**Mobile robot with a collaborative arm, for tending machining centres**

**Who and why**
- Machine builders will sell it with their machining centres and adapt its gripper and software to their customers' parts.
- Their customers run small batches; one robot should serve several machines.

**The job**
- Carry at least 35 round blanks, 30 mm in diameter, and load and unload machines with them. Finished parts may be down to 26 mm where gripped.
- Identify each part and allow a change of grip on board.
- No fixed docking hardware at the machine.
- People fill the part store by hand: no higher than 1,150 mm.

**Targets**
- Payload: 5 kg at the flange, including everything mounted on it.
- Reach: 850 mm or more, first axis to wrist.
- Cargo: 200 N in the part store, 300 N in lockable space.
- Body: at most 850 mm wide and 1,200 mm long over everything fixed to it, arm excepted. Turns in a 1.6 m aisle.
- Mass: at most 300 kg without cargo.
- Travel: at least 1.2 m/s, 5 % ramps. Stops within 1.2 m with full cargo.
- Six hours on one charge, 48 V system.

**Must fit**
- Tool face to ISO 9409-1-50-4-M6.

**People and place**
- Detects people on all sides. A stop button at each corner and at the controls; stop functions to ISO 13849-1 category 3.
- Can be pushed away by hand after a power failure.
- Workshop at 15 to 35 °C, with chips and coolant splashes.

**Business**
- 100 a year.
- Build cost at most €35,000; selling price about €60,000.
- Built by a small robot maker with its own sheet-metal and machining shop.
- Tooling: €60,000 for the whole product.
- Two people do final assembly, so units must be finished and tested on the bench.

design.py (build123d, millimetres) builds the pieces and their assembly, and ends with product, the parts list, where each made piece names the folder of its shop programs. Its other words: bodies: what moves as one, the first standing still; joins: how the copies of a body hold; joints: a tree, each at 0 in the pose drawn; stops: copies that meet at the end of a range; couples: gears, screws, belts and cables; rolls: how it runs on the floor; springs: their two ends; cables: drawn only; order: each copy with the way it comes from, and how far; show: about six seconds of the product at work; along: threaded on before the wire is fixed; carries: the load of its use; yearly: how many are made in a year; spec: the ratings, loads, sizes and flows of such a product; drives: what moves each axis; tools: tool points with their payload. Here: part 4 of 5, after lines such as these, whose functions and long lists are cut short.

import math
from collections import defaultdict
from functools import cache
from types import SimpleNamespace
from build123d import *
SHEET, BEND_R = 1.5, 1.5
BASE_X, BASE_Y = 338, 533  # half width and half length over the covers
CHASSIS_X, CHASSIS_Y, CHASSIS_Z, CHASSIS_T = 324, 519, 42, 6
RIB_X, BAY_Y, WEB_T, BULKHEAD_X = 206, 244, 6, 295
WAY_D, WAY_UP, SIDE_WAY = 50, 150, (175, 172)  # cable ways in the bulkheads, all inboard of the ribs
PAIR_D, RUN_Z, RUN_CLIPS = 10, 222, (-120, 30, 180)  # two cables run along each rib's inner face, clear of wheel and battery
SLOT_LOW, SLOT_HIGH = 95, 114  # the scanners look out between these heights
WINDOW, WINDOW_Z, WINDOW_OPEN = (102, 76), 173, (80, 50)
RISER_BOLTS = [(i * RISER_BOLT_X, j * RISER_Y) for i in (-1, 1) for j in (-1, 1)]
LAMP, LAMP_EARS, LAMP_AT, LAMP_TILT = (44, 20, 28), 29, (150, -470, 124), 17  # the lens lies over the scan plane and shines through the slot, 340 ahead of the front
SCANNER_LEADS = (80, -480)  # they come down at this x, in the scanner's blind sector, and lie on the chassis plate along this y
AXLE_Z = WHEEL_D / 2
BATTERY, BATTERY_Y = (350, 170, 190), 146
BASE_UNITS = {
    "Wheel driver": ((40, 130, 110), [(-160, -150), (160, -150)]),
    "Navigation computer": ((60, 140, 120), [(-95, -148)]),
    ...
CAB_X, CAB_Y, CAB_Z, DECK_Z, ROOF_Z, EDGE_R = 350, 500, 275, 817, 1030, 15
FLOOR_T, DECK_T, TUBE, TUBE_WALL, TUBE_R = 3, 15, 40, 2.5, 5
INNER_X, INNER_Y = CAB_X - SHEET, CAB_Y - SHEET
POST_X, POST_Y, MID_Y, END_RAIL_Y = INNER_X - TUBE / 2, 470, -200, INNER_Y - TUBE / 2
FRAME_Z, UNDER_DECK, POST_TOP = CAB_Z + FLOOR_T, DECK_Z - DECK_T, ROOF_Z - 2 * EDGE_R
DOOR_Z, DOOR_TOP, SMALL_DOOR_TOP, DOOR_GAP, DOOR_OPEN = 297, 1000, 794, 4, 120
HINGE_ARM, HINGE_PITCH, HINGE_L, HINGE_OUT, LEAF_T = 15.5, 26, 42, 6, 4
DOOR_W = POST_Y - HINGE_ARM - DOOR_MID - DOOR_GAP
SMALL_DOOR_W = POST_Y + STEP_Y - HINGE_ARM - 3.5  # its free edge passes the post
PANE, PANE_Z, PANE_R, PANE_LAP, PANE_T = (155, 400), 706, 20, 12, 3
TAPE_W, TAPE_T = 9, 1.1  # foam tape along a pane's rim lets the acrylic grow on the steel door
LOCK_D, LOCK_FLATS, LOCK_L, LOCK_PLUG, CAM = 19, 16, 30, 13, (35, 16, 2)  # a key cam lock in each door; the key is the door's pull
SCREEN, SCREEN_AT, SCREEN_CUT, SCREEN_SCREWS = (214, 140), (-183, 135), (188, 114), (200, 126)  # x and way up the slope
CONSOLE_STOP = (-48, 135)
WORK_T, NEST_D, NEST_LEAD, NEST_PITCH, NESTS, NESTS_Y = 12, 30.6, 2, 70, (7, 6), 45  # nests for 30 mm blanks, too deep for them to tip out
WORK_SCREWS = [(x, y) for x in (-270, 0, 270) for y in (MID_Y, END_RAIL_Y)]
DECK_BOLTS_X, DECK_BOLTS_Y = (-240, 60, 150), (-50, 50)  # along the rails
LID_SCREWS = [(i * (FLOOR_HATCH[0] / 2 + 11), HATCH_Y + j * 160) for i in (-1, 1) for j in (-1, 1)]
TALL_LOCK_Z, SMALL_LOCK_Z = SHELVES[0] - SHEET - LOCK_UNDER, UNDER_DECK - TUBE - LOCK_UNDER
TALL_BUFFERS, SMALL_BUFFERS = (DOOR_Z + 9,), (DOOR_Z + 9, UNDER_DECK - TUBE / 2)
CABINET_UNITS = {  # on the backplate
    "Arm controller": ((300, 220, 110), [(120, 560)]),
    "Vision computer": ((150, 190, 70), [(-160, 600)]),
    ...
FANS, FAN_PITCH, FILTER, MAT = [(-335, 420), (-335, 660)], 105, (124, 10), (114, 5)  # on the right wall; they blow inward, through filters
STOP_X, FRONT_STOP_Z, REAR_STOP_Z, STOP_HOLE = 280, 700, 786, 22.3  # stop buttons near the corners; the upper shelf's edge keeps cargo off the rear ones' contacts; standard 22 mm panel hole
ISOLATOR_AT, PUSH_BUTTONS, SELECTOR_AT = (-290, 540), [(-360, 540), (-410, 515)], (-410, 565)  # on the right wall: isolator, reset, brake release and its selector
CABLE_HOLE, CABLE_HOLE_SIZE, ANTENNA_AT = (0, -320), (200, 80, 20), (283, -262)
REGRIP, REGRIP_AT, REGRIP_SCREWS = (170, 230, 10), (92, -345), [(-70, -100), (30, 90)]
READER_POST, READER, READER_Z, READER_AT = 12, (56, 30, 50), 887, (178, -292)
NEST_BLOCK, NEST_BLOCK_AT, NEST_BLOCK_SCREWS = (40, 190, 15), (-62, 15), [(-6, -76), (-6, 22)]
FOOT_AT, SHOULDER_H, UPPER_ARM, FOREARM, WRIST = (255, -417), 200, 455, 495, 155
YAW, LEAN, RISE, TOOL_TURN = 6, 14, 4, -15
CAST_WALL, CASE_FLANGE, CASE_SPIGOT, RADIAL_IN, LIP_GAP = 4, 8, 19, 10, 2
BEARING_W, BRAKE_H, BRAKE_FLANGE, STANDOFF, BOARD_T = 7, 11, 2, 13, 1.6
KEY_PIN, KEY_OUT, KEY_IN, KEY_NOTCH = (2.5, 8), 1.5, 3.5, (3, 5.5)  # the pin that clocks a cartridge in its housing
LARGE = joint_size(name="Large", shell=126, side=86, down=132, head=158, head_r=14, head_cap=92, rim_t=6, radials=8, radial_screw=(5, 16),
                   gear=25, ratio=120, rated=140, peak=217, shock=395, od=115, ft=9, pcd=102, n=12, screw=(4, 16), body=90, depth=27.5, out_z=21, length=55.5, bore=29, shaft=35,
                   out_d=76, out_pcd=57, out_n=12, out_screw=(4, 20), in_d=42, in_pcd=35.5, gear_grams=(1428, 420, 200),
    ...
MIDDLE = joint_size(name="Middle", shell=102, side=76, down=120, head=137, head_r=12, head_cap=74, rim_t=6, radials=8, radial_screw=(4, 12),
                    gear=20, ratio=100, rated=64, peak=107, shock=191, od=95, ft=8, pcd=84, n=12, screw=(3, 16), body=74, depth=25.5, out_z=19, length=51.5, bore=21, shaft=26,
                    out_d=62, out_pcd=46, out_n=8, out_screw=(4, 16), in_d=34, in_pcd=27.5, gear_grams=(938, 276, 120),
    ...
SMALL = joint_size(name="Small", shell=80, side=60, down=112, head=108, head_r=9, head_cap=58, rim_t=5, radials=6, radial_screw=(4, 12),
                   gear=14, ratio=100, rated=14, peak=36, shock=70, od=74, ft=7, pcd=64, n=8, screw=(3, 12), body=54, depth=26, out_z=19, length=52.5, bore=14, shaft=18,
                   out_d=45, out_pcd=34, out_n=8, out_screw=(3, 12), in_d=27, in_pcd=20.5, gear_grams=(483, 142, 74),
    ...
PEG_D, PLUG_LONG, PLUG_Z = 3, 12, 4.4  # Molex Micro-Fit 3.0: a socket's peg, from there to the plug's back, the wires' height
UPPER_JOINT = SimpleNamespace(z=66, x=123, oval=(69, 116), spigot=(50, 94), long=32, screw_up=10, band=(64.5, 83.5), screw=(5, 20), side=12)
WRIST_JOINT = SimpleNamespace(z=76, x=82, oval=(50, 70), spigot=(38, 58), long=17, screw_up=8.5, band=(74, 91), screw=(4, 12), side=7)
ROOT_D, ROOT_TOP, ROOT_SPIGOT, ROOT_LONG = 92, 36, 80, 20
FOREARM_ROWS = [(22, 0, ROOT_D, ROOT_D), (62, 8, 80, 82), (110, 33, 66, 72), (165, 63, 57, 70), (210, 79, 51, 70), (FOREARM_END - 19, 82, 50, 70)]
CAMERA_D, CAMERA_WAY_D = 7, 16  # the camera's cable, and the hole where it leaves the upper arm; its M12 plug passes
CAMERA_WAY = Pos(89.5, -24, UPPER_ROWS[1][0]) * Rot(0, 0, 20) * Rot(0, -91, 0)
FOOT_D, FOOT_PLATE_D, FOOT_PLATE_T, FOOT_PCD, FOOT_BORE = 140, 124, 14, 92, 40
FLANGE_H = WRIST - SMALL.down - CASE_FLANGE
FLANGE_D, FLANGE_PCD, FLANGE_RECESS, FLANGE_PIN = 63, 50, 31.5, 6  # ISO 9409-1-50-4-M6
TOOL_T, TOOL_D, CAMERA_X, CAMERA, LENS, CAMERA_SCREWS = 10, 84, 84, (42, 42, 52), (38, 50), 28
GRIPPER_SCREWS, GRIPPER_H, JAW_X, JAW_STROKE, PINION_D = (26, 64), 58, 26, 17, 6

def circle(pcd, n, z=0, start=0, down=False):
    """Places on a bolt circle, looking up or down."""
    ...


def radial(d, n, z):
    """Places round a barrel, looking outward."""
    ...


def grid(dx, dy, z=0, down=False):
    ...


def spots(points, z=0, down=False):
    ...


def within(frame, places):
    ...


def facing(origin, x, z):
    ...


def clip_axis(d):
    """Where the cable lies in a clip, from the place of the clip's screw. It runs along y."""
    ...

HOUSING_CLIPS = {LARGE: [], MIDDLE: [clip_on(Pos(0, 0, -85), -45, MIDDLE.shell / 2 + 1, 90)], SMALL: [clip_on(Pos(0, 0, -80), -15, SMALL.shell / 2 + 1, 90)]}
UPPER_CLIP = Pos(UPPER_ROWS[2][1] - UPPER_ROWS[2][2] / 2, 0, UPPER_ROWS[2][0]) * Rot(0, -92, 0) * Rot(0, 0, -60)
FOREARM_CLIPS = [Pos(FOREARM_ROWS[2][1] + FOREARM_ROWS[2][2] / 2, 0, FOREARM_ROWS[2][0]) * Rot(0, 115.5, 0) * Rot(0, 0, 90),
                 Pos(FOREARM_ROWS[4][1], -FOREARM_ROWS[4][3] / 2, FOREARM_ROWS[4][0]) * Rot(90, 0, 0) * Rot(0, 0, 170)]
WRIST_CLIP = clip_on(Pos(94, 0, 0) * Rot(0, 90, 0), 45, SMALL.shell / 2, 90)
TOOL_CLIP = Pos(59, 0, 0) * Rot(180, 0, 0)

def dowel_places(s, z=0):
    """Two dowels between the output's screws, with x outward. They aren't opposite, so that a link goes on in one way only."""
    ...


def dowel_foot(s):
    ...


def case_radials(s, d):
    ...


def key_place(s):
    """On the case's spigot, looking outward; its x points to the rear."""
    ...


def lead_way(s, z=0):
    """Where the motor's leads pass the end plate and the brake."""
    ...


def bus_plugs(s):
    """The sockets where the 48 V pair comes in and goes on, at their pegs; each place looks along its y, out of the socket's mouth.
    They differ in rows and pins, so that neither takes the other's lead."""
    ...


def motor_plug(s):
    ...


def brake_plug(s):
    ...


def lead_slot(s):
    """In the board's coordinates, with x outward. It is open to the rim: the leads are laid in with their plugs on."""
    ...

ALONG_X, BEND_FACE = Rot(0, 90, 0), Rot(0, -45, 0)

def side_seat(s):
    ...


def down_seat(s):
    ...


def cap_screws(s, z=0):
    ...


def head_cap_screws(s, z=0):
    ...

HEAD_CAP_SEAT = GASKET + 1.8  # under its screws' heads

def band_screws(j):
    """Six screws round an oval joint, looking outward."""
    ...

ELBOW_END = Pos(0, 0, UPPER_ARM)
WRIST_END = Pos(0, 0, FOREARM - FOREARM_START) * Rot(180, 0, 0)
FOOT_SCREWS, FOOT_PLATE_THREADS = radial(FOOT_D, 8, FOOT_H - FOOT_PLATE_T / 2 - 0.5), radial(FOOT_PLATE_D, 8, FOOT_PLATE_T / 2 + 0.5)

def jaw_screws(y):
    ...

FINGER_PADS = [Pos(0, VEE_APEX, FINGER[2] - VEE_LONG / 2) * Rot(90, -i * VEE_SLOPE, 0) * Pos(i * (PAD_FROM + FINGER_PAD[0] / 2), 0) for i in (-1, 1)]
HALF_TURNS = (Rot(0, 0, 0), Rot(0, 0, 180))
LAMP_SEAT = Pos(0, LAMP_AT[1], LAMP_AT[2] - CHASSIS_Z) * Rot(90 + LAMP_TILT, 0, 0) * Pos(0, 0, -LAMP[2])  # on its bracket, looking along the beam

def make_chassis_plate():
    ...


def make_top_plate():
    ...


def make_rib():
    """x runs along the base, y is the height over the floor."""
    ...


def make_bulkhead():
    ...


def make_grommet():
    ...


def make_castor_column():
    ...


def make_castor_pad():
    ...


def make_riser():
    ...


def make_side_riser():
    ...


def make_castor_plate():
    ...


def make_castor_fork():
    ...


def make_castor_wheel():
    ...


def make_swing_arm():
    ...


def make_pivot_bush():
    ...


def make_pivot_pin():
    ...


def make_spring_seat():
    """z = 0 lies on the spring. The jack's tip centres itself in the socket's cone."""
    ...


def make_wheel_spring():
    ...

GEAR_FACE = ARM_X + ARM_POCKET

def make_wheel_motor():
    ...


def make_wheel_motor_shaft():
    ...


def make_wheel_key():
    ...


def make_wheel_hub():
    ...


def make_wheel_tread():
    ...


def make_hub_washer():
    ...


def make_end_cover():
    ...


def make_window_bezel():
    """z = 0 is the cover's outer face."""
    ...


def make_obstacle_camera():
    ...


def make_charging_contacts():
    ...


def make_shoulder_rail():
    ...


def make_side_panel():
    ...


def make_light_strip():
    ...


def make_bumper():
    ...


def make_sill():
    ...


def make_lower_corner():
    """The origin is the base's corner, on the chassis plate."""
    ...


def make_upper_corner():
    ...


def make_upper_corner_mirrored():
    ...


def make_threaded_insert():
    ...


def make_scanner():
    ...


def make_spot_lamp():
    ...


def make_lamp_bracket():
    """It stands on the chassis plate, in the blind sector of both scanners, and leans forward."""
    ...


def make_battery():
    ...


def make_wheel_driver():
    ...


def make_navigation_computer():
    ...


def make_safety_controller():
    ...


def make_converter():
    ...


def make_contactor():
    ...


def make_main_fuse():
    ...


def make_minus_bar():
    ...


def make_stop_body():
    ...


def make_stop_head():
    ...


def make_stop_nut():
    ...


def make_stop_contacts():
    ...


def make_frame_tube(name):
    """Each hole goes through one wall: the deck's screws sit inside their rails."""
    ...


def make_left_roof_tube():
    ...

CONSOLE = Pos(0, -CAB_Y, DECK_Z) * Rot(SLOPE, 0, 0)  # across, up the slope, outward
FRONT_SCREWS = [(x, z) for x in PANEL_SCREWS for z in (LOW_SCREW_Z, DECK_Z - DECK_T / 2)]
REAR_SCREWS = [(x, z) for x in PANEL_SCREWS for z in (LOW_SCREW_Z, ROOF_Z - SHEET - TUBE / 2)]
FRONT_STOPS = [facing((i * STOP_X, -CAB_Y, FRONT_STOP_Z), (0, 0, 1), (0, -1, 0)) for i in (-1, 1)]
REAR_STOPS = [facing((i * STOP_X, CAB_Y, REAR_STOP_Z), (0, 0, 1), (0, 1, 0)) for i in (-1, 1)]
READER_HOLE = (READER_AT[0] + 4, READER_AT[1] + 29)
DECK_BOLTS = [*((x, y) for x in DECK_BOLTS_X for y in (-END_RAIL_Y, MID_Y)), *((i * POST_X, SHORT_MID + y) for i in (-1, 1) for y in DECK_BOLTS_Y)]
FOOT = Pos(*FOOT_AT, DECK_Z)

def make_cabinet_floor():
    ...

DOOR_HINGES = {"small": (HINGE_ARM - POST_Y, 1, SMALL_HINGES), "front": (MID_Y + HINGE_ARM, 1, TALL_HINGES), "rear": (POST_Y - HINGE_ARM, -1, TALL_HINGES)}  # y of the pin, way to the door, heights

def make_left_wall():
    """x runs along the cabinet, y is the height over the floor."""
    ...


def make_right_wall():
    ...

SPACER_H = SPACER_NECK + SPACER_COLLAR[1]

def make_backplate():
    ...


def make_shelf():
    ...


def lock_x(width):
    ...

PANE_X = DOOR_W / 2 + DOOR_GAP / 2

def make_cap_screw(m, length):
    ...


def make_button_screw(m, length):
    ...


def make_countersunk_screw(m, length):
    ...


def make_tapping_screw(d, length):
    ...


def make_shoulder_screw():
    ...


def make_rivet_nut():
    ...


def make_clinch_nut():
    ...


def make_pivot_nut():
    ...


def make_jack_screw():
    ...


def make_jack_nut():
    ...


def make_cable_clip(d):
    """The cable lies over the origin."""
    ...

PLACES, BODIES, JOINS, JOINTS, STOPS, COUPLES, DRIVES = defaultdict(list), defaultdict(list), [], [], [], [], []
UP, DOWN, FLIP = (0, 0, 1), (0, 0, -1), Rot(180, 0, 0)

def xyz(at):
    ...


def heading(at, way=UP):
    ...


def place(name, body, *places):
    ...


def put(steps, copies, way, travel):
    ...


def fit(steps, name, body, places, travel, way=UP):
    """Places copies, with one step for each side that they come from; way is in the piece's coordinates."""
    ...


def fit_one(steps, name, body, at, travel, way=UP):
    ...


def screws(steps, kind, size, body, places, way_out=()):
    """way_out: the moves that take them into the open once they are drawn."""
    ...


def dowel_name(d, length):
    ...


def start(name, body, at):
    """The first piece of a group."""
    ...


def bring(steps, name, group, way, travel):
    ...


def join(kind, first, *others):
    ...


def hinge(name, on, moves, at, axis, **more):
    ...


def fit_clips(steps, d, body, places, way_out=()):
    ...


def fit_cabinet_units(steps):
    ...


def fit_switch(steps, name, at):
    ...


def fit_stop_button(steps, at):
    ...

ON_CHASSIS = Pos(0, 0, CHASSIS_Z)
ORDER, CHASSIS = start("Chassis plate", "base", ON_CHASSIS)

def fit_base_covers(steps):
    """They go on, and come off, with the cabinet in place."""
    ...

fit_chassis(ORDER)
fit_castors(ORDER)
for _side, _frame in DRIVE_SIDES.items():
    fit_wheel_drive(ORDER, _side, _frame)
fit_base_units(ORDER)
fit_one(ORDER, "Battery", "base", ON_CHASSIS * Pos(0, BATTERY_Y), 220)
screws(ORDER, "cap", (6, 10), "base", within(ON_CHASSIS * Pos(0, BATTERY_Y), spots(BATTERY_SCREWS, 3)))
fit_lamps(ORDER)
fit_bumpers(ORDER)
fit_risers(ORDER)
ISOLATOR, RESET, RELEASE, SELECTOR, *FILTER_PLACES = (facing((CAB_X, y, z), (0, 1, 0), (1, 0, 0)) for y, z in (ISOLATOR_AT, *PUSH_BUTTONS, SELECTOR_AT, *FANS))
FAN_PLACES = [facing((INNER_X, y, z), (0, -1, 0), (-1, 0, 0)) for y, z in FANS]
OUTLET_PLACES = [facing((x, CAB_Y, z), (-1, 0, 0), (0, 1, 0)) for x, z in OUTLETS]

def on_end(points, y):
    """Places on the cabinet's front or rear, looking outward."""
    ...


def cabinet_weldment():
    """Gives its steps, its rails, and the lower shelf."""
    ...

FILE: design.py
def fit_doors(steps, rails, shelf):
    tall = (DOOR_W, TALL_LOCK_Z, TALL_BUFFERS, rails["Long rail", -1], shelf)
    kinds = {"Small door": (SMALL_DOOR_W, SMALL_LOCK_Z, SMALL_BUFFERS, rails["Short rail", -1], rails["Deck side rail", -1]), "Tall door mirrored": tall, "Tall door": tall}
    for (door_name, (y, way, heights)), (piece, (width, lock_z, pads, sill, keeper)) in zip(DOOR_HINGES.items(), kinds.items()):
        body, frame = f"{door_name} door", facing((-CAB_X, y, 0), (0, -1, 0), (-1, 0, 0))
        hinges = [frame * Pos(0, z) * Rot(0, 0, 180 * (way > 0)) for z in heights]
        eyes = {leaf: [at * Pos(leaf * HINGE_ARM, k * HINGE_PITCH / 2) for at in hinges for k in (-1, 1)] for leaf in (-1, 1)}
        group, leaf = start(piece, body, frame)
        join("press", leaf, *fit(group, "Clinch nut", body, [at * Pos(0, 0, -SHEET) * FLIP for at in eyes[1]], 5))
        if "Tall" in piece:
            window = frame * Pos(-way * PANE_X, PANE_Z, -SHEET - TAPE_T)
            tape = fit_one(group, "Pane tape", body, window, 5, DOWN)
            join("glue", tape, leaf, fit_one(group, "Pane", body, window * Pos(0, 0, -PANE_T), 5, DOWN))
        lock, turn = frame * Pos(-way * lock_x(width), lock_z), f"{door_name} lock"
        lock_body = fit_one(group, "Door lock", body, lock, LOCK_L + 2)
        fit_one(group, "Door lock nut", body, lock, LOCK_L, DOWN)
        buffers = fit(group, "Door buffer", body, within(frame, spots([(-way * lock_x(width), z) for z in pads], -SHEET)), 5, DOWN)
        join("glue", leaf, *buffers)
        for at in hinges:
            leaves = place("Hinge frame leaf", "base", at) + place("Hinge door leaf", body, at)
            put(group, leaves, heading(at), 10)
        screws(group, "countersunk", (4, 8), body, [at * Pos(0, 0, LEAF_T) for at in eyes[1]])
        bring(steps, body, group, heading(frame), 30)
        screws(steps, "countersunk", (4, 16), "base", [at * Pos(0, 0, LEAF_T) for at in eyes[-1]])
        cam = place("Door lock cam", turn, lock)[0]
        steps.append({"put": [cam], "turn": {"at": xyz(lock), "axis": [way, 0, 0], "angle": 90}, "path": [[2 * LOCK_L, 0, 0], [0, 0, -40], [0, math.copysign(CAB_Y, lock.position.Y), 0]]})
        hinge(body, "base", body, frame * Pos(0, heights[0], HINGE_OUT), (0, 0, way), range=[0, DOOR_OPEN], after={turn: 90}, holds_by=[cam, keeper])
        hinge(turn, body, turn, lock, (way, 0, 0), range=[0, 90], holds_by=[lock_body, cam])
        STOPS.extend([{"joint": body, "at": 0, "between": [buffers[0], sill]}, {"joint": body, "at": DOOR_OPEN, "between": leaves}])


def fit_cabinet(steps):
    weldment, rails, shelf = cabinet_weldment()
    bring(steps, "cabinet", weldment, UP, 30)
    for j in (-1, 1):
        screws(steps, "cap", (8, 35), "base", spots([p for p in RISER_BOLTS if p[1] * j > 0], FRAME_Z), [(0, 0, 50), (0, 120 * j, 0)])
    fit_base_covers(steps)
    screen = CONSOLE * Pos(*SCREEN_AT)
    display = place("Touch panel", "base", screen) + place("Touch glass", "base", screen)
    put(steps, display, heading(CONSOLE), 40)
    join("glue", *display)
    screws(steps, "button", (3, 6), "base", within(screen, grid(*SCREEN_SCREWS, -SHEET, down=True)))
    fit_stop_button(steps, CONSOLE * Pos(*CONSOLE_STOP))
    deck = fit_one(steps, "Deck", "base", Pos(0, 0, DECK_Z), 340, (0, -1, 0))
    in_rails, drawn = UNDER_DECK - TUBE_WALL, (0, 0, -TUBE)
    screws(steps, "cap", (8, 16), "base", spots([(x, -END_RAIL_Y) for x in DECK_BOLTS_X], in_rails, down=True), [drawn, (0, -60, 0)])
    screws(steps, "cap", (8, 16), "base", spots([(x, MID_Y) for x in DECK_BOLTS_X], in_rails, down=True), [(0, 0, -130), (0, 740, 0)])
    for i in (-1, 1):
        screws(steps, "cap", (8, 16), "base", spots([p for p in DECK_BOLTS if p[0] == i * POST_X], in_rails, down=True), [drawn, (-40 * i, 0, 0), (0, -260, 0)])
    join("glue", deck, fit_one(steps, "Panel seal", "base", Pos(0, 0, DECK_Z), 10, (0, -1, 0)))
    bead = place("Deck sealant", "base", Pos(0, 0, DECK_Z))
    steps.append({"put": bead, "in_place": "poured"})
    join("glue", deck, *bead)
    fit_one(steps, "Cable gland", "base", Pos(*READER_HOLE, DECK_Z), 12)
    fit_one(steps, "Antenna", "base", Pos(*ANTENNA_AT, DECK_Z), 20)
    fit_one(steps, "Reader post", "base", Pos(*READER_AT, DECK_Z), 15)
    screws(steps, "cap", (6, 25), "base", spots([READER_AT], UNDER_DECK, down=True), [(0, 0, -50), (0, -260, 0)])
    fit_one(steps, "Code reader", "base", Pos(*READER_AT, READER_Z), 15)
    fit(steps, "Fan", "base", FAN_PLACES, 40)
    for at in FILTER_PLACES:
        put(steps, place("Fan filter", "base", at) + place("Filter mat", "base", at), heading(at), 15)
    screws(steps, "button", (4, 20), "base", [screw for at in FILTER_PLACES for screw in within(at, grid(FAN_PITCH, FAN_PITCH, FILTER[1]))])
    for name, at in (("Isolator", ISOLATOR), ("Push button", RESET), ("Push button", RELEASE), ("Selector", SELECTOR)):
        fit_switch(steps, name, at)
    fit_cabinet_units(steps)
    fit_one(steps, "Work plate", "base", Pos(0, 0, ROOF_Z), 10)
    fit(steps, "Work plate spacer", "base", spots(WORK_SCREWS, ROOF_Z), WORK_T + 2)
    screws(steps, "cap", (4, 20), "base", spots(WORK_SCREWS, ROOF_Z + SPACER_H))
    steps.append({"put": place("Hatch lid", "base", Pos(0, 0, FRAME_Z)), "path": [[0, 0, 70], [-620, 0, 0]]})
    screws(steps, "button", (4, 8), "base", spots(LID_SCREWS, FRAME_Z + SHEET), [(0, 0, 70), (-620, 0, 0)])
    fit_doors(steps, rails, shelf)
    return deck


def close_cabinet(steps):
    regrip = Pos(*REGRIP_AT, DECK_Z)
    fit_one(steps, "Regrip plate", "base", regrip, 240, (0, -1, 0))
    screws(steps, "countersunk", (5, 20), "base", within(regrip, spots(REGRIP_SCREWS, REGRIP[2])))
    nest = regrip * Pos(*NEST_BLOCK_AT, REGRIP[2])
    fit_one(steps, "Nest block", "base", nest, 10)
    screws(steps, "countersunk", (5, 35), "base", within(nest, spots(NEST_BLOCK_SCREWS, NEST_BLOCK[2])))
    front, _ = start("Front panel", "base", Location())
    for at in FRONT_STOPS:
        fit_stop_button(front, at)
    bring(steps, "front panel", front, (0, -1, 0), 60)
    screws(steps, "button", (4, 12), "base", on_end(FRONT_SCREWS[::2], -CAB_Y))
    screws(steps, "button", (4, 8), "base", on_end(FRONT_SCREWS[1::2], -CAB_Y))
    rear, panel = start("Rear panel", "base", facing((0, CAB_Y, 0), (1, 0, 0), (0, -1, 0)))
    eyes = [eye for at in OUTLET_PLACES for eye in within(at, grid(FAN_PITCH, FAN_PITCH))]
    join("press", panel, *fit(rear, "Clinch nut", "base", [eye * Pos(0, 0, -SHEET) * FLIP for eye in eyes], 5))
    for at in OUTLET_PLACES:
        put(rear, place("Fan filter", "base", at) + place("Filter mat", "base", at), heading(at), 15)
    screws(rear, "button", (4, 16), "base", [eye * Pos(0, 0, FILTER[1]) for eye in eyes])
    for at in REAR_STOPS:
        fit_stop_button(rear, at)
    bring(steps, "rear panel", rear, (0, 1, 0), 60)
    screws(steps, "button", (4, 12), "base", on_end(REAR_SCREWS, CAB_Y))


STAND = FOOT * Pos(0, 0, SHOULDER_H)
SHOULDER = STAND * Rot(0, 0, 180 + YAW)
UPPER = SHOULDER * Rot(-LEAN, 0, 0)
ELBOW = UPPER * ELBOW_END * Rot(LEAN - 90 - RISE, 0, 0)
ROOT = ELBOW * down_seat(MIDDLE)
FORE = ROOT * Pos(0, 0, ROOT_TOP)
HEAD = FORE * WRIST_END
HAND = HEAD * Rot(90 + RISE, 0, 0)
FLANGE = HAND * down_seat(SMALL) * Rot(0, 0, TOOL_TURN)
TOOL = FLANGE * Pos(0, 0, FLANGE_H) * Rot(0, 0, 22.5)
ELBOW_BENT, WRIST_BENT = 90 + LEAN - RISE, 90 + RISE


def arm_axis(size, housing, output, seat, link, inward, limit, bent, speed):
    """seat and link: the cartridge's frames on the housing and on the output. inward: the output is the side toward the foot."""
    return SimpleNamespace(s=size, housing=housing, output=output, seat=seat, link=link, inward=inward, range=[-limit - bent, limit - bent], speed=speed)


AXES = {
    "J1": arm_axis(LARGE, "shoulder", "base", SHOULDER * down_seat(LARGE), STAND * down_seat(LARGE), True, 360, YAW, 150),
    "J2": arm_axis(LARGE, "shoulder", "upper arm", SHOULDER * side_seat(LARGE), UPPER * side_seat(LARGE), False, 135, -LEAN, 150),
    "J3": arm_axis(MIDDLE, "elbow", "upper arm", ELBOW * side_seat(MIDDLE), UPPER * ELBOW_END * side_seat(MIDDLE), True, 150, ELBOW_BENT, 180),
    "J4": arm_axis(MIDDLE, "elbow", "forearm", ROOT, ROOT, False, 360, 0, 230),
    "J5": arm_axis(SMALL, "wrist", "forearm", HAND * side_seat(SMALL), HEAD * side_seat(SMALL), True, 150, WRIST_BENT, 230),
    "J6": arm_axis(SMALL, "wrist", "flange", HAND * down_seat(SMALL), FLANGE, False, 360, TOOL_TURN, 230),
}


def board_place(a):
    return a.seat * Pos(0, 0, -a.s.board) * FLIP


def cartridge(name):
    """One joint, built from the reducer rearward."""
    a, rotor = AXES[name], f"{name} rotor"
    s, at, size = a.s, a.seat, a.s.name
    gear = place(f"{size} reducer", a.housing, at) + place(f"{size} reducer output", a.output, a.link) + place(f"{size} reducer input", rotor, at)
    steps = [{"put": gear}]
    spindle, shaft = start(f"{size} rotor shaft", rotor, at)
    magnets = fit_one(spindle, f"{size} rotor", rotor, at, 30)
    join("glue", magnets, shaft)
    bring(steps, rotor, spindle, heading(at, DOWN), 15)
    screws(steps, "cap", (3, 8), rotor, within(at, circle(s.in_pcd, 6, -s.input_end - 4, down=True)))
    stator, case = start(f"{size} motor case", a.housing, at)
    motor = place(f"{size} stator", a.housing, at) + place(f"{size} windings", a.housing, at)
    put(stator, motor, heading(at, DOWN), 35)
    join("glue", motor[0], case)
    join("press", case, fit_one(stator, "Dowel 2.5x8", a.housing, at * key_place(s) * Pos(0, 0, KEY_OUT - KEY_PIN[1]), 10))
    bring(steps, f"{name} stator", stator, heading(at, DOWN), 80)
    screws(steps, "cap", s.screw, a.housing, within(at, circle(s.pcd, s.n, s.ft)))
    bearing = place(f"{size} bearing inner ring", rotor, at) + place(f"{size} bearing outer ring", a.housing, at)
    put(steps, bearing, heading(at, DOWN), 25)
    join("press", bearing[0], shaft)
    fit_one(steps, f"{size} wave spring", a.housing, at, 20, DOWN)
    plate = fit_one(steps, f"{size} end plate", a.housing, at, 25, DOWN)
    join("glue", plate, fit_one(steps, f"{size} lead sleeve", a.housing, at * lead_way(s), 12, DOWN))
    put(steps, place(f"{size} brake", a.housing, at) + place(f"{size} brake disc", rotor, at), heading(at, DOWN), 20)
    rear = -s.plate_end - BRAKE_FLANGE
    screws(steps, "cap", (2.5, 12), a.housing, within(at, circle(s.rear_pcd, 4, rear, down=True)))
    fit(steps, "Standoff", a.housing, within(at, circle(s.rear_pcd, 4, rear, start=45, down=True)), 15)
    join("press", gear[1], *fit(steps, dowel_name(*s.dowel), a.output, within(a.link, dowel_places(s, dowel_foot(s))), 8))
    output, flange = start(f"{size} output flange", a.output, a.link)
    tube = fit_one(output, f"{size} cable tube", a.output, a.link, 15, DOWN)
    bring(steps, f"{name} output", output, heading(at), 110)
    encoder, hub = start(f"{size} encoder hub", a.output, a.link)
    steady = place(f"{size} steady inner ring", a.output, a.link) + place(f"{size} steady outer ring", rotor, at)
    put(encoder, steady, heading(at), 8)
    join("glue", hub, steady[0], fit_one(encoder, f"{size} output encoder ring", a.output, a.link, 8, DOWN))
    bring(steps, f"{name} encoder", encoder, heading(at, DOWN), 15)
    join("glue", tube, flange, hub)
    join("glue", shaft, steady[1], fit_one(steps, f"{size} motor encoder ring", rotor, at, 12, DOWN))
    fit_one(steps, f"{size} drive board", a.housing, board_place(a), 10)
    screws(steps, "cap", (2.5, 5), a.housing, within(board_place(a), circle(s.rear_pcd, 4, BOARD_T, start=45)))
    join("glue", fit_one(steps, f"{size} seam seal", a.housing, at, 45), case)
    axis = heading(at, DOWN if name == "J1" else UP)
    hinge(name, *((a.output, a.housing) if a.inward else (a.housing, a.output)), at, axis, range=a.range)
    hinge(rotor, a.housing, rotor, at, axis)
    COUPLES.append({"follows": rotor, "drive": name, "ratio": s.ratio if a.inward else -s.ratio, "between": [gear[2], gear[1]], "unit": True})
    DRIVES.append({"joint": name, "by": [motor[0], magnets], "rated": s.rated, "peak": s.peak, "speed": a.speed, "brake": True})
    return steps


def module(frame, side, down):
    """A housing with its two cartridges and its cap."""
    s, body = AXES[side].s, AXES[side].housing
    steps, casting = start(f"{s.name} housing", body, frame)
    for name, d in ((down, s.shell + 2), (side, s.shell)):
        bring(steps, name, cartridge(name), heading(AXES[name].seat), 100)
        screws(steps, "countersunk", s.radial_screw, body, within(AXES[name].seat, case_radials(s, d)))
    cap = frame * BEND_FACE * Pos(0, 0, s.cap_at)
    join("glue", casting, fit_one(steps, f"{s.name} bend gasket", body, cap, 15))
    fit_one(steps, f"{s.name} bend cap", body, cap, 15)
    screws(steps, "cap", (3, 10), body, within(frame, cap_screws(s, 4)))
    return steps


def fit_link(steps, name, piece, at):
    """Bolts a link on a joint's output."""
    a = AXES[name]
    link = place(piece, a.output, at)
    put(steps, link, heading(a.link), 45)
    screws(steps, "cap", a.s.out_screw, a.output, within(a.link, circle(a.s.out_pcd, a.s.out_n, a.s.web_back)))
    if piece in ("Shoulder head", "Upper arm", "Wrist head"):
        cap = a.link * Pos(0, 0, a.s.head - a.s.side - CASE_FLANGE) * Rot(0, 0, 180)
        join("glue", link[0], fit_one(steps, f"{a.s.name} head gasket", a.output, cap, 10))
        fit_one(steps, f"{a.s.name} head cap", a.output, cap, 10)
        screws(steps, "button", (3, 8), a.output, within(cap, head_cap_screws(a.s, HEAD_CAP_SEAT)))
    return link[0]


def fit_band(steps, j, name, body, frame):
    screws(steps, "countersunk", j.screw, body, within(frame, band_screws(j)))
    rubber = place(name, body, frame * Pos(j.x, 0, j.band[0]))
    steps.append({"put": rubber, "in_place": "opened"})  # it is parked on the link before the joint is closed, then slid over the screws


def fit_arm(steps, deck):
    join("press", deck, *fit(steps, "Dowel 6x24", "base", within(FOOT, circle(FOOT_PCD, 2, -12)), 15))
    shoulder = module(SHOULDER, "J2", "J1")
    fit_link(shoulder, "J1", "Foot", AXES["J1"].link)
    fit_one(shoulder, "Foot plate", "base", FOOT, 20, DOWN)
    screws(shoulder, "countersunk", (5, 16), "base", within(AXES["J1"].link, FOOT_SCREWS))
    fit_link(shoulder, "J2", "Shoulder head", UPPER)
    bring(steps, "shoulder", shoulder, UP, 30)
    screws(steps, "cap", (8, 30), "base", within(FOOT, circle(FOOT_PCD, 4, -DECK_T, start=45, down=True)), [(0, 0, -50), (0, -160, 0)])
    elbow = module(ELBOW, "J3", "J4")
    fit_link(elbow, "J4", "Forearm root", ROOT)
    link = fit_link(elbow, "J3", "Upper arm", UPPER)
    join("snap", link, fit_one(elbow, "Arm grommet", "upper arm", UPPER * CAMERA_WAY, 12))
    bring(steps, "elbow", elbow, heading(UPPER), 45)
    fit_band(steps, UPPER_JOINT, "Shoulder band", "upper arm", UPPER)
    fit_one(steps, "Forearm", "forearm", FORE, 30)
    screws(steps, "countersunk", (4, 12), "forearm", within(FORE, radial(ROOT_D, 8, ROOT_LONG / 2)))
    wrist = module(HAND, "J5", "J6")
    fit_link(wrist, "J5", "Wrist head", HEAD)
    flange = fit_link(wrist, "J6", "Tool flange", FLANGE)
    bring(steps, "wrist", wrist, heading(FORE), 30)
    fit_band(steps, WRIST_JOINT, "Wrist band", "forearm", HEAD)
    return flange


GRIPPER, EYE = TOOL * Pos(0, 0, TOOL_T), TOOL * Pos(CAMERA_X, 0, TOOL_T)


def fit_tool(steps, flange):
    join("press", flange, fit_one(steps, "Dowel 6x16", "flange", TOOL * Pos(FLANGE_PCD / 2, 0, -8), 12))
    plate, _ = start("Tool plate", "flange", TOOL)
    fit_one(plate, "Camera", "flange", EYE, 10)
    screws(plate, "cap", (3, 16), "flange", within(EYE, grid(CAMERA_SCREWS, CAMERA_SCREWS, -TOOL_T, down=True)))
    bring(steps, "tool plate", plate, heading(TOOL), 15)
    screws(steps, "countersunk", (6, 20), "flange", within(TOOL, circle(FLANGE_PCD, 4, TOOL_T, start=45)))
    jaw_places = {f"jaw {k}": GRIPPER * turn * Pos(0, JAW_X, GRIPPER_H) for k, turn in enumerate(HALF_TURNS, 1)}
    body = place("Gripper", "flange", GRIPPER)[0]
    jaws = [place("Gripper jaw", name, at)[0] for name, at in jaw_places.items()]
    pinion, travel = place("Gripper pinion", "gripper pinion", GRIPPER)[0], math.pi * PINION_D / 360
    put(steps, [body, pinion, *jaws], heading(TOOL), 15)
    hinge("gripper", "flange", "gripper pinion", GRIPPER, heading(GRIPPER, DOWN), range=[0, JAW_STROKE / travel])
    screws(steps, "cap", (4, 12), "flange", within(GRIPPER, grid(*GRIPPER_SCREWS, 5)))
    for jaw, (name, at) in zip(jaws, jaw_places.items()):
        padded, finger = start("Finger", name, at)
        join("glue", finger, *fit(padded, "Finger pad", name, within(at, FINGER_PADS), 4))
        bring(steps, f"{name} finger", padded, heading(at), 25)
        screws(steps, "cap", (4, 12), name, within(at, jaw_screws(8)))
        JOINTS.append({"name": name, "type": "slide", "on": "flange", "moves": name, "at": xyz(at), "axis": heading(at, (0, -1, 0)), "range": [0, JAW_STROKE]})
        STOPS.extend({"joint": name, "at": end, "between": [jaw, body]} for end in (0, JAW_STROKE))
        COUPLES.append({"follows": name, "drive": "gripper", "ratio": travel, "between": [jaw, pinion], "unit": True})
    DRIVES.append({"joint": "gripper", "by": [body, pinion], "rated": 0.6, "peak": 0.85, "speed": 950, "brake": True})


fit_tool(ORDER, fit_arm(ORDER, fit_cabinet(ORDER)))
ARM_CLIPS = [("upper arm", UPPER * UPPER_CLIP), ("elbow", ELBOW * HOUSING_CLIPS[MIDDLE][0]), *(("forearm", at) for at in within(FORE, FOREARM_CLIPS)), ("forearm", HEAD * WRIST_CLIP),
             ("wrist", HAND * HOUSING_CLIPS[SMALL][0]), ("flange", TOOL * TOOL_CLIP)]
for _body, _at in ARM_CLIPS:
    fit_clips(ORDER, CAMERA_D, _body, [_at])
close_cabinet(ORDER)


# ---------------------------------------------------------------- cables
CABLES, WORLD = [], Location()
RED, BLUE, ORANGE, YELLOW = "#b3201c plastic", "#2457a6 plastic", "#d9731a plastic", "#d8b81c plastic"


def cable(d, *legs, radius=0, finish="black rubber"):
    """legs: (body, frame, corner, corner, ...). Each corner becomes a bend of a little over three diameters, or of the radius given."""
    corners = [(body, (frame * Pos(*p)).position) for body, frame, *points in legs for p in points]
    spans = [b[1] - a[1] for a, b in zip(corners, corners[1:])]
    through = [(*corners[0], spans[0])]
    for k, (body, at) in enumerate(corners[1:-1]):
        before, after = spans[k], spans[k + 1]
        room = min(before.length / (1 + (k > 0)), after.length / (1 + (k < len(spans) - 2)))
        lead = min(room, (radius or 3.3 * d) * math.tan(math.radians(before.get_angle(after)) / 2))
        through += [(body, at - before.normalized() * lead, before), (body, at + after.normalized() * lead, after)]
    through.append((*corners[-1], spans[-1]))
    kept = [p for k, p in enumerate(through) if not k or (p[1] - through[k - 1][1]).length > 0.5]
    CABLES.append({"d": d, "finish": finish, "through": [[body, [round(c, 2) for c in at], [round(c, 4) for c in way.normalized()]] for body, at, way in kept]})


def wire(d, *corners, finish="black rubber"):
    cable(d, ("base", WORLD, *corners), finish=finish)


def plug(name, row=0, across=0, copy=0):
    """The top of one of a unit's three rows of plugs."""
    w, l, h = {**BASE_UNITS, **CABINET_UNITS}[name][0]
    return tuple(xyz(PLACES[name][copy] * Pos(across, row * l / 3.4, h)))


def rising(point, z):
    return point, (point[0], point[1], z)


def standing_out(point, y):
    return point, (point[0], y, point[2])


def hop(d, a, b, z, finish="black rubber"):
    wire(d, *rising(a, z), *rising(b, z)[::-1], finish=finish)


def cabinet_hop(d, a, b, y):
    wire(d, *standing_out(a, y), *standing_out(b, y)[::-1])


def to_cabinet(d, start, x, z, lane, end, finish="black rubber"):
    """Through the front bulkhead at x and z, up through the floor in its lane, to a plug on the backplate."""
    front = min(lane, end[1] - 4 * d)
    wire(d, *rising(start, z), (x, -225, z), (x, lane, z), (x, lane, FRAME_Z + 30), (x, front, end[2] - 60), *standing_out(end, front)[::-1], finish=finish)


def along_rib(start, side, k):
    """From a plug to a rib, rearward in its clips, and out through the rear bulkhead; k is 1 for the upper of two cables and -1 for the lower."""
    x, z = side * (RIB_X - clip_axis(PAIR_D).position.Z), RUN_Z + k * PAIR_D / 4
    return [*rising(start, z), (x, start[1], z), (x, BAY_Y - 32, z), (side * (SIDE_WAY[0] + 11), BAY_Y - 2, z)]


def to_scanner(k):
    """Down to the chassis plate in the blind sector, through two clips, and on under the scan plane to one of the front scanner's sockets."""
    (x, y), aside, z = SCANNER_LEADS, k * PAIR_D / 4, CHASSIS_Z + clip_axis(PAIR_D).position.Z
    return [(x + aside, -405, WAY_Z + 2 * k), (x + aside, -405, z), (x + aside, y + aside, z), (222, y + aside, z), (246, 8 * k - 490, 70), (269, 8 * k - 490, 70)]


WAY_Z = CHASSIS_Z + WAY_UP  # the bulkheads' cable ways
POLE_Y, POLE_Z = BATTERY_Y - 68, CHASSIS_Z + BATTERY[2] - 6
SWITCH_X, SWITCH_Y, SWITCH_Z = CAB_X - 52, [ISOLATOR_AT[0] + j * 13 for j in (-1, 1)], ISOLATOR_AT[1] - 25  # the isolator's terminals
BUTTONS_X, SELECTOR_X = CAB_X - 47, CAB_X - 62  # their terminals
wire(10, (-80, POLE_Y, POLE_Z), (-80, 0, POLE_Z), (119, -60, POLE_Z), *rising(plug("Main fuse", 1), POLE_Z)[::-1], finish=RED)
wire(10, (-120, POLE_Y, POLE_Z), (-120, 10, POLE_Z), *rising(plug("Minus bar", 1), POLE_Z)[::-1])
hop(6, plug("Minus bar", -1, -6), plug("Converter", 1), 176)
for _k, _across in enumerate((-6, 6)):
    hop(8, plug("Minus bar", 0, _across), plug("Wheel driver", 0, -2 * _across, _k), 224)
wire(10, *rising(plug("Minus bar", -1, 6), WAY_Z + 4), (106, -190, WAY_Z + 4), (106, -315, WAY_Z + 4), (70, -340, 300), (70, -345, 405), *standing_out(plug("Arm controller", -1, -20), -380)[::-1])
wire(10, *rising(plug("Main fuse", -1), WAY_Z + 10), (119, SWITCH_Y[0], WAY_Z + 10), (32, SWITCH_Y[0], WAY_Z + 10), (32, SWITCH_Y[0], 348), (SWITCH_X, SWITCH_Y[0], 348),
     (SWITCH_X, SWITCH_Y[0], SWITCH_Z), finish=RED)
wire(10, (SWITCH_X, SWITCH_Y[1], SWITCH_Z), (SWITCH_X, SWITCH_Y[1], 330), (120, SWITCH_Y[1], 330), (46, -345, 330), (46, -345, WAY_Z - 8), (112, -345, WAY_Z - 8), (112, -207, WAY_Z - 8),
     *rising(plug("Contactor", -1), 130)[::-1], finish=RED)
hop(6, plug("Contactor", -1, -6), plug("Converter", 0), 170, RED)
hop(8, plug("Contactor", 1), plug("Contactor", -1, copy=1), 135, RED)
hop(8, plug("Contactor", 1, 5, 1), plug("Wheel driver", 0, 5, 1), 200, RED)
hop(8, plug("Contactor", 1, -5, 1), plug("Wheel driver", 0, -5, 0), 212, RED)
to_cabinet(10, plug("Contactor", 0, copy=1), 10, WAY_Z + 10, -330, plug("Arm controller", -1), RED)
hop(5, plug("Converter", -1, -5), plug("Safety controller", 0, 7), 172)
hop(5, plug("Converter", 0, -6), plug("Navigation computer", 0, 8), 186)
to_cabinet(6, plug("Converter", -1, 5), 4, WAY_Z - 12, -300, plug("Terminal block", 0, 14))
to_cabinet(5, plug("Navigation computer", -1, 10), -8, WAY_Z + 14, -345, plug("Vision computer", -1, 12), BLUE)
for _k in (0, 1):
    hop(4, plug("Safety controller", 1, 6 - 12 * _k), plug("Contactor", 0, 7, _k), 160 + 6 * _k)
    hop(4, plug("Navigation computer", 1, 10 * _k - 5), plug("Wheel driver", -1, copy=_k), 180 + 56 * _k, BLUE)
    hop(6, plug("Safety controller", 1.25, 14 * _k - 7), plug("Wheel driver", 1.25, copy=_k), 232, YELLOW)
hop(5, plug("Safety controller", 0.75), plug("Navigation computer", 0.75, 10), 196, BLUE)
to_cabinet(6, plug("Safety controller", -1.25, 6), 13, WAY_Z - 4, -288, plug("Arm controller", -1, 15), YELLOW)
wire(4, *rising(plug("Safety controller", -1.25, -4), WAY_Z + 5), (-4, -225, WAY_Z + 5), (-4, -353, WAY_Z + 5), (-4, -353, 400), (BUTTONS_X - 20, PUSH_BUTTONS[0][0], 400),
     (BUTTONS_X - 20, *PUSH_BUTTONS[0]), (BUTTONS_X, *PUSH_BUTTONS[0]), finish=YELLOW)

wire(4, *((BUTTONS_X - out, PUSH_BUTTONS[k][0], PUSH_BUTTONS[k][1] - 10) for k, out in ((0, 0), (0, 34), (1, 34), (1, 0))), finish=YELLOW)
hop(5, (-40, POLE_Y + 8, POLE_Z + 6), plug("Navigation computer", 1.25, 10), 256, BLUE)
# Brake release: backup battery, button, selector, and from there to the arm's harness and to both wheel drivers
cabinet_hop(4, plug("Terminal block", 0, 14), plug("Backup battery", -1), -345)
wire(4, *standing_out(plug("Backup battery", 0), -440), (250, -440, PUSH_BUTTONS[1][1] + 20), (BUTTONS_X - 34, PUSH_BUTTONS[1][0] - 8, PUSH_BUTTONS[1][1]), (BUTTONS_X, PUSH_BUTTONS[1][0] - 8, PUSH_BUTTONS[1][1]), finish=RED)
wire(3, *((x, SELECTOR_AT[0] + 8, z) for x, z in ((BUTTONS_X, PUSH_BUTTONS[1][1] + 10), (274, PUSH_BUTTONS[1][1] + 10), (274, SELECTOR_AT[1] - 10), (SELECTOR_X, SELECTOR_AT[1] - 10))), finish=RED)
wire(4, (SELECTOR_X, SELECTOR_AT[0] + 10, SELECTOR_AT[1] + 8), (200, SELECTOR_AT[0] + 10, SELECTOR_AT[1] + 8), *standing_out(plug("Arm controller", 1, 14), -380)[::-1], finish=RED)
wire(4, (SELECTOR_X, SELECTOR_AT[0] + 10, SELECTOR_AT[1]), (225, SELECTOR_AT[0] + 10, SELECTOR_AT[1]), (88, -320, 360), (88, -320, WAY_Z + 2), (134, -290, WAY_Z + 2), (134, -225, WAY_Z + 2),
     *rising(plug("Wheel driver", -0.75, -6, 1), WAY_Z + 2)[::-1], finish=RED)
hop(4, plug("Wheel driver", -0.75, 6, 1), plug("Wheel driver", -0.75, -6, 0), 240, RED)
for _k, (_side, _i) in enumerate((("left", -1), ("right", 1))):
    for _d, _x, _across, _finish in ((8, GEAR_FACE - 150, 5, ORANGE), (5, GEAR_FACE - 195, -5, BLUE)):
        cable(_d, ("base", WORLD, *rising(plug("Wheel driver", 1, _i * _across, _k), 195)), (f"{_side} swing arm", WORLD, (_i * _x, 0, 195), (_i * _x, 0, AXLE_Z + 42)), finish=_finish)
    # The corner stop buttons' leads go up through the cabinet floor, at the front and at the rear
    wire(5, *rising(plug("Safety controller", -1, 7 * _i), WAY_Z - 4), (4 * _i - 6, -225, WAY_Z - 4), (4 * _i - 6, -287, WAY_Z - 4), (_i * 66, -287, WAY_Z - 4), (_i * 66, -287, 300),
         (_i * STOP_X, 65 - CAB_Y, 300), (_i * STOP_X, 65 - CAB_Y, FRONT_STOP_Z), (_i * STOP_X, 47 - CAB_Y, FRONT_STOP_Z))
    wire(5, *along_rib(plug("Safety controller", -0.25 * _i, 8), 1, _i), (SIDE_WAY[0] + 11, 280, RUN_Z + _i * PAIR_D / 4), (70 + 14 * _i, 315 + 15 * _i, RUN_Z + _i * PAIR_D / 4),
         (70 + 14 * _i, 315 + 15 * _i, 300), (_i * STOP_X, 430, 300), (_i * STOP_X, CAB_Y - 30, 345), (_i * STOP_X, CAB_Y - 30, REAR_STOP_Z - 14))
    wire(4, *rising(plug("Navigation computer", -1, 4 * _i - 8), WAY_Z), (-112 + 4 * _i, -225, WAY_Z), (-112 + 4 * _i, -270, WAY_Z), (_i * 280, -270, 170), (_i * 280, -270, SLOT_HIGH - 2.5), (_i * (BASE_X - 15), -270, SLOT_HIGH - 2.5))
    wire(3, *rising(plug("Navigation computer", 0, 3 * _i - 8), WAY_Z + 10), (-120 + 3 * _i, -225, WAY_Z + 10), (-120 + 3 * _i, -300, WAY_Z + 10),
         *(xyz(ON_CHASSIS * Pos(_i * LAMP_AT[0], 0) * LAMP_SEAT * Pos(0, 0, z)) for z in (-60, 0)))
for _k, _start, _way in ((1, plug("Safety controller", 0), -16), (-1, plug("Navigation computer", -1.25), -131)):  # each scanner: safe outputs, and Ethernet
    wire(5, *rising(_start, WAY_Z + 2 * _k), (_way, -225, WAY_Z + 2 * _k), (_way, 15 * _k - 385, WAY_Z + 2 * _k), *to_scanner(_k), finish=BLUE)
for _k, _start in ((1, plug("Safety controller", 0.25, -8)), (-1, plug("Navigation computer", -0.25, -10))):
    wire(5, *along_rib(_start, -1, _k), (-SIDE_WAY[0] - 11, 330, RUN_Z + _k * PAIR_D / 4), *((-x, -y, z) for x, y, z in to_scanner(_k)), finish=BLUE)
wire(5, *rising(plug("Navigation computer", 0), WAY_Z - 10), (-124, -225, WAY_Z - 10), (-124, -400, WAY_Z - 10), (0, -450, WINDOW_Z), (0, 47 - BASE_Y, WINDOW_Z), finish=BLUE)
wire(10, (0, BASE_Y - 32, WINDOW_Z), (0, 400, WINDOW_Z), (0, 300, WAY_Z), (0, BATTERY_Y + BATTERY[1] / 2, WAY_Z), finish=RED)
cable(5, ("base", WORLD, *rising(plug("Safety controller", -1), WAY_Z - 16), (-8, -225, WAY_Z - 16), (-8, -315, WAY_Z - 16), (-50, -315, 240), (-50, -315, 340), (-105, -335, 500), (-105, -335, 860)),
      ("base", CONSOLE * Pos(*CONSOLE_STOP), (-32, 0, -75), (0, 0, -75), (0, 0, -47)))
cable(6, ("base", WORLD, *standing_out(plug("Vision computer", 1, -12), -350), (SCREEN_AT[0], -350, 830)), ("base", CONSOLE * Pos(*SCREEN_AT), (0, 0, -80), (0, 0, -32)))
cabinet_hop(5, plug("Terminal block", 1, -14), plug("Vision computer", -1, -12), -320)
cabinet_hop(4, plug("Terminal block", 0, -14), plug("Wireless unit", 0), -285)
cabinet_hop(5, plug("Wireless unit", 1), plug("Vision computer", 0, -12), -330)
cabinet_hop(5, plug("Vision computer", 0, 12), plug("Arm controller", 0, -12), -360)
cabinet_hop(5, plug("Terminal block", 1, 14), plug("Arm controller", 0, 12), -375)
for _k, (_y, _z) in enumerate(FANS):
    wire(3, *standing_out(plug("Terminal block", -1, 10 * _k), _y - 85), (INNER_X - 12, _y - 85, _z), (INNER_X - 12, _y - 60, _z))
wire(5, (READER_HOLE[0], READER_AT[1] + READER[1] / 2, 905), (*READER_HOLE, 905), (*READER_HOLE, 720), (-100, -325, 720), *standing_out(plug("Vision computer", 1, 12), -325)[::-1])
wire(4, *standing_out(plug("Wireless unit", -1), -300), (-275, -300, 440), (-275, -300, 752), (*ANTENNA_AT, 752), (*ANTENNA_AT, DECK_Z))


IN_SOCKET = (0, 2, PLUG_Z + BOARD_T)  # a lead and its plug are drawn as one


def inside_joint(name):
    """The short leads of a joint: from motor and brake through the board's slot to their plugs."""
    a = AXES[name]
    s, board, d = a.s, board_place(a), a.s.lead_d - 2
    cable(d, (a.housing, board * lead_slot(s), (0, 0, s.windings + s.stator_l - s.board), (0, 0, 4.4 * d + 2)), (a.housing, board * motor_plug(s), IN_SOCKET), finish=ORANGE)
    cable(1.2, (a.housing, board * lead_slot(s), (d / 2 + 2, 0, -STANDOFF), (d / 2 + 2, 0, 12)), (a.housing, board * brake_plug(s), (0, 0, 12), (0, 0, BOARD_T + 4.7)), finish=RED)


def from_board(name, aside=0):
    """From a board's bus plug to its middle, and through the cable tube."""
    a = AXES[name]
    return [(a.housing, board_place(a) * bus_plugs(a.s)[not a.inward], IN_SOCKET), (a.housing, board_place(a), (0, aside, PLUG_Z + 7 + 2 * aside)),
            (a.output, a.seat, (0, -aside, 0))]


def to_board(name, aside=0):
    return from_board(name, aside)[::-1]


def board_to_board(d, first, second):
    legs = [(a.housing, board_place(a) * bus_plugs(a.s)[a.inward], IN_SOCKET, (0, PLUG_LONG + 2.6 * d, PLUG_Z + 3 * d)) for a in (AXES[first], AXES[second])]
    cable(d, legs[0], (*legs[1][:2], *legs[1][:1:-1]))


HARNESS_OFF, CAMERA_OFF = 2.5, -3.5  # side by side through J1 and J2
for _name in AXES:
    inside_joint(_name)
cable(6, ("base", WORLD, *standing_out(plug("Arm controller", 1), FOOT_AT[1])), ("base", SHOULDER, (0, HARNESS_OFF, -360)), *to_board("J1", HARNESS_OFF))
board_to_board(5, "J1", "J2")
cable(5, *from_board("J2", HARNESS_OFF), ("upper arm", UPPER, *((x, HARNESS_OFF, z) for x, z in ((141, 0), (141, 48), (124, 85))), (124, 10, 200), (113, 0, 370), (122, 0, 408), (122.5, 0, UPPER_ARM)),
      *to_board("J3"))
board_to_board(4, "J3", "J4")
cable(4, *from_board("J4"), ("forearm", FORE, *((x, 0, z) for z, x, *_ in FOREARM_ROWS)), ("forearm", HEAD, (84, 0, 78), (94, 0, 54), (100, 0, 38), (100.3, 0, 0)), *to_board("J5"))
board_to_board(3.5, "J5", "J6")
cable(3.5, *from_board("J6"), ("flange", GRIPPER, (0, 0, 0)))
# Inside the robot the camera's lead is loose, shielded pairs without a jacket. It hangs in a loop down J1's axis, so that 1.3 m of it share J1's twist
cable(4, ("base", WORLD, *standing_out(plug("Vision computer", 1), -390), (-160, -390, 520), (130, -400, 330)), ("base", SHOULDER, (0, CAMERA_OFF, -687), (0, CAMERA_OFF, -SHOULDER_H)),
      ("shoulder", SHOULDER, (0, CAMERA_OFF, -48), (0, CAMERA_OFF, 0), (48, CAMERA_OFF, 0)),
      ("upper arm", UPPER, *((x, CAMERA_OFF, z) for x, z in ((93, 0), (141, 0), (141, 48), (124, 85)))), ("upper arm", UPPER * CAMERA_WAY, (0, 0, -40), (0, 0, -CAST_WALL - 2.5)), radius=60)


def in_clip(k, lead):
    """The straight through one of the arm's clips, along its y if lead is positive."""
    body, at = ARM_CLIPS[k]
    return body, at * clip_axis(CAMERA_D), (0, -lead, 0), (0, lead, 0)


cable(CAMERA_D, ("upper arm", UPPER * CAMERA_WAY, (0, 0, -CAST_WALL - 2.5), (0, 0, 40)), in_clip(0, 30),
      ("upper arm", WORLD, (215, -580, 1322), (225, -670, 1405)), ("elbow", WORLD, (210, -620, 1490), (212, -550, 1521)), in_clip(1, -25),
      ("elbow", WORLD, (192, -400, 1500), (195, -405, 1385), (195, -355, 1385)), ("forearm", WORLD, (188, -345, 1462)), in_clip(2, 25), in_clip(3, -25),
      ("forearm", WORLD, (95, -75, 1445)), in_clip(4, -24), ("wrist", WORLD, (165, 104, 1490), (205, 94, 1440)), in_clip(5, -27),
      ("wrist", WORLD, (207, 75, 1390), (207, 85, 1333)), in_clip(6, 66), ("flange", EYE, (0, -66, 14), (0, -31, 14)), radius=70)


if __name__ == "__main__":
    assembly = Compound(children=[
        *[at * make_chassis_plate() for at in PLACES["Chassis plate"]],  # Chassis plate
        *[at * make_rib() for at in PLACES["Rib"]],  # Rib
        *[at * make_bulkhead() for at in PLACES["Bulkhead"]],  # Bulkhead
        *[at * make_top_plate() for at in PLACES["Top plate"]],  # Top plate
        *[at * make_castor_column() for at in PLACES["Castor column"]],  # Castor column
        *[at * make_castor_pad() for at in PLACES["Castor pad"]],  # Castor pad
        *[at * make_grommet() for at in PLACES["Grommet"]],  # Grommet
        *[at * make_cable_clip(PAIR_D) for at in PLACES["Cable clip 10"]],  # Cable clip 10
        *[at * make_castor_plate() for at in PLACES["Castor plate"]],  # Castor plate
        *[at * make_castor_fork() for at in PLACES["Castor fork"]],  # Castor fork
        *[at * make_castor_wheel() for at in PLACES["Castor wheel"]],  # Castor wheel
        *[at * make_cap_screw(8, 12) for at in PLACES["Cap screw M8x12"]],  # Cap screw M8x12
        *[at * make_cap_screw(10, 20) for at in PLACES["Cap screw M10x20"]],  # Cap screw M10x20
        *[at * make_pivot_nut() for at in PLACES["Pivot nut"]],  # Pivot nut
        *[at * make_swing_arm() for at in PLACES["Swing arm"]],  # Swing arm
        *[at * make_pivot_bush() for at in PLACES["Pivot bush"]],  # Pivot bush
        *[at * make_cap_screw(10, 12) for at in PLACES["Cap screw M10x12"]],  # Cap screw M10x12
        *[at * make_wheel_motor() for at in PLACES["Wheel motor"]],  # Wheel motor
        *[at * make_wheel_motor_shaft() for at in PLACES["Wheel motor shaft"]],  # Wheel motor shaft
        *[at * make_cap_screw(5, 20) for at in PLACES["Cap screw M5x20"]],  # Cap screw M5x20
        *[at * make_wheel_key() for at in PLACES["Wheel key"]],  # Wheel key
        *[at * make_wheel_hub() for at in PLACES["Wheel hub"]],  # Wheel hub
        *[at * make_wheel_tread() for at in PLACES["Wheel tread"]],  # Wheel tread
        *[at * make_hub_washer() for at in PLACES["Hub washer"]],  # Hub washer
        *[at * make_cap_screw(5, 12) for at in PLACES["Cap screw M5x12"]],  # Cap screw M5x12
        *[at * make_pivot_pin() for at in PLACES["Pivot pin"]],  # Pivot pin
        *[at * make_cap_screw(10, 50) for at in PLACES["Cap screw M10x50"]],  # Cap screw M10x50
        *[at * make_wheel_spring() for at in PLACES["Wheel spring"]],  # Wheel spring
        *[at * make_spring_seat() for at in PLACES["Spring seat"]],  # Spring seat
        *[at * make_jack_screw() for at in PLACES["Jack screw"]],  # Jack screw
        *[at * make_jack_nut() for at in PLACES["Jack nut"]],  # Jack nut
        *[at * make_shoulder_screw() for at in PLACES["Shoulder screw"]],  # Shoulder screw
        *[at * make_wheel_driver() for at in PLACES["Wheel driver"]],  # Wheel driver
        *[at * make_navigation_computer() for at in PLACES["Navigation computer"]],  # Navigation computer
        *[at * make_safety_controller() for at in PLACES["Safety controller"]],  # Safety controller
        *[at * make_converter() for at in PLACES["Converter"]],  # Converter
        *[at * make_contactor() for at in PLACES["Contactor"]],  # Contactor
        *[at * make_main_fuse() for at in PLACES["Main fuse"]],  # Main fuse
        *[at * make_minus_bar() for at in PLACES["Minus bar"]],  # Minus bar
        *[at * make_cap_screw(4, 8) for at in PLACES["Cap screw M4x8"]],  # Cap screw M4x8
        *[at * make_battery() for at in PLACES["Battery"]],  # Battery
        *[at * make_cap_screw(6, 10) for at in PLACES["Cap screw M6x10"]],  # Cap screw M6x10
        *[at * make_lamp_bracket() for at in PLACES["Lamp bracket"]],  # Lamp bracket
        *[at * make_spot_lamp() for at in PLACES["Spot lamp"]],  # Spot lamp
        *[at * make_button_screw(4, 8) for at in PLACES["Button screw M4x8"]],  # Button screw M4x8
        *[at * make_bumper() for at in PLACES["Bumper"]],  # Bumper
        *[at * make_sill() for at in PLACES["Sill"]],  # Sill
        *[at * make_lower_corner() for at in PLACES["Lower corner"]],  # Lower corner
        *[at * make_tapping_screw(3.5, 13) for at in PLACES["Tapping screw 3.5x13"]],  # Tapping screw 3.5x13
        *[at * make_scanner() for at in PLACES["Scanner"]],  # Scanner
        *[at * make_cap_screw(4, 20) for at in PLACES["Cap screw M4x20"]],  # Cap screw M4x20
        *[at * make_end_cover() for at in PLACES["End cover"]],  # End cover
        *[at * make_window_bezel() for at in PLACES["Window bezel"]],  # Window bezel
        *[at * make_tapping_screw(3.5, 9.5) for at in PLACES["Tapping screw 3.5x9.5"]],  # Tapping screw 3.5x9.5
        *[at * make_obstacle_camera() for at in PLACES["Obstacle camera"]],  # Obstacle camera
        *[at * make_upper_corner() for at in PLACES["Upper corner"]],  # Upper corner
        *[at * make_threaded_insert() for at in PLACES["Threaded insert"]],  # Threaded insert
        *[at * make_upper_corner_mirrored() for at in PLACES["Upper corner mirrored"]],  # Upper corner mirrored
        *[at * make_button_screw(4, 6) for at in PLACES["Button screw M4x6"]],  # Button screw M4x6
        *[at * make_charging_contacts() for at in PLACES["Charging contacts"]],  # Charging contacts
        *[at * make_shoulder_rail() for at in PLACES["Shoulder rail"]],  # Shoulder rail
        *[at * make_stop_body() for at in PLACES["Stop button"]],  # Stop button
        *[at * make_stop_head() for at in PLACES["Stop button head"]],  # Stop button head
        *[at * make_stop_nut() for at in PLACES["Stop button nut"]],  # Stop button nut
        *[at * make_stop_contacts() for at in PLACES["Stop contacts"]],  # Stop contacts
        *[at * make_side_panel() for at in PLACES["Side panel"]],  # Side panel
        *[at * make_light_strip() for at in PLACES["Light strip"]],  # Light strip
        *[at * make_riser() for at in PLACES["Riser"]],  # Riser
        *[at * make_side_riser() for at in PLACES["Side riser"]],  # Side riser
        *[at * make_countersunk_screw(5, 30) for at in PLACES["Countersunk screw M5x30"]],  # Countersunk screw M5x30
        *[at * make_cabinet_floor() for at in PLACES["Cabinet floor"]],  # Cabinet floor
        *[at * make_clinch_nut() for at in PLACES["Clinch nut"]],  # Clinch nut
        *[at * make_frame_tube("Short hinge post") for at in PLACES["Short hinge post"]],  # Short hinge post
        *[at * make_frame_tube("Short post") for at in PLACES["Short post"]],  # Short post
        *[at * make_frame_tube("Tall hinge post") for at in PLACES["Tall hinge post"]],  # Tall hinge post
        *[at * make_frame_tube("Tall post") for at in PLACES["Tall post"]],  # Tall post
        *[at * make_frame_tube("Panel rail") for at in PLACES["Panel rail"]],  # Panel rail
        *[at * make_frame_tube("Deck rail") for at in PLACES["Deck rail"]],  # Deck rail
        *[at * make_frame_tube("Roof rail") for at in PLACES["Roof rail"]],  # Roof rail
        *[at * make_frame_tube("Short rail") for at in PLACES["Short rail"]],  # Short rail
        *[at * make_frame_tube("Deck side rail") for at in PLACES["Deck side rail"]],  # Deck side rail
        *[at * make_frame_tube("Long rail") for at in PLACES["Long rail"]],  # Long rail
        *[at * make_rivet_nut() for at in PLACES["Rivet nut"]],  # Rivet nut
        *[at * make_shelf() for at in PLACES["Shelf"]],  # Shelf
        *[at * make_backplate() for at in PLACES["Backplate"]],  # Backplate
        *[at * make_left_wall() for at in PLACES["Left wall"]],  # Left wall
        *[at * make_right_wall() for at in PLACES["Right wall"]],  # Right wall
        *[at * make_left_roof_tube() for at in PLACES["Left roof tube"]],  # Left roof tube
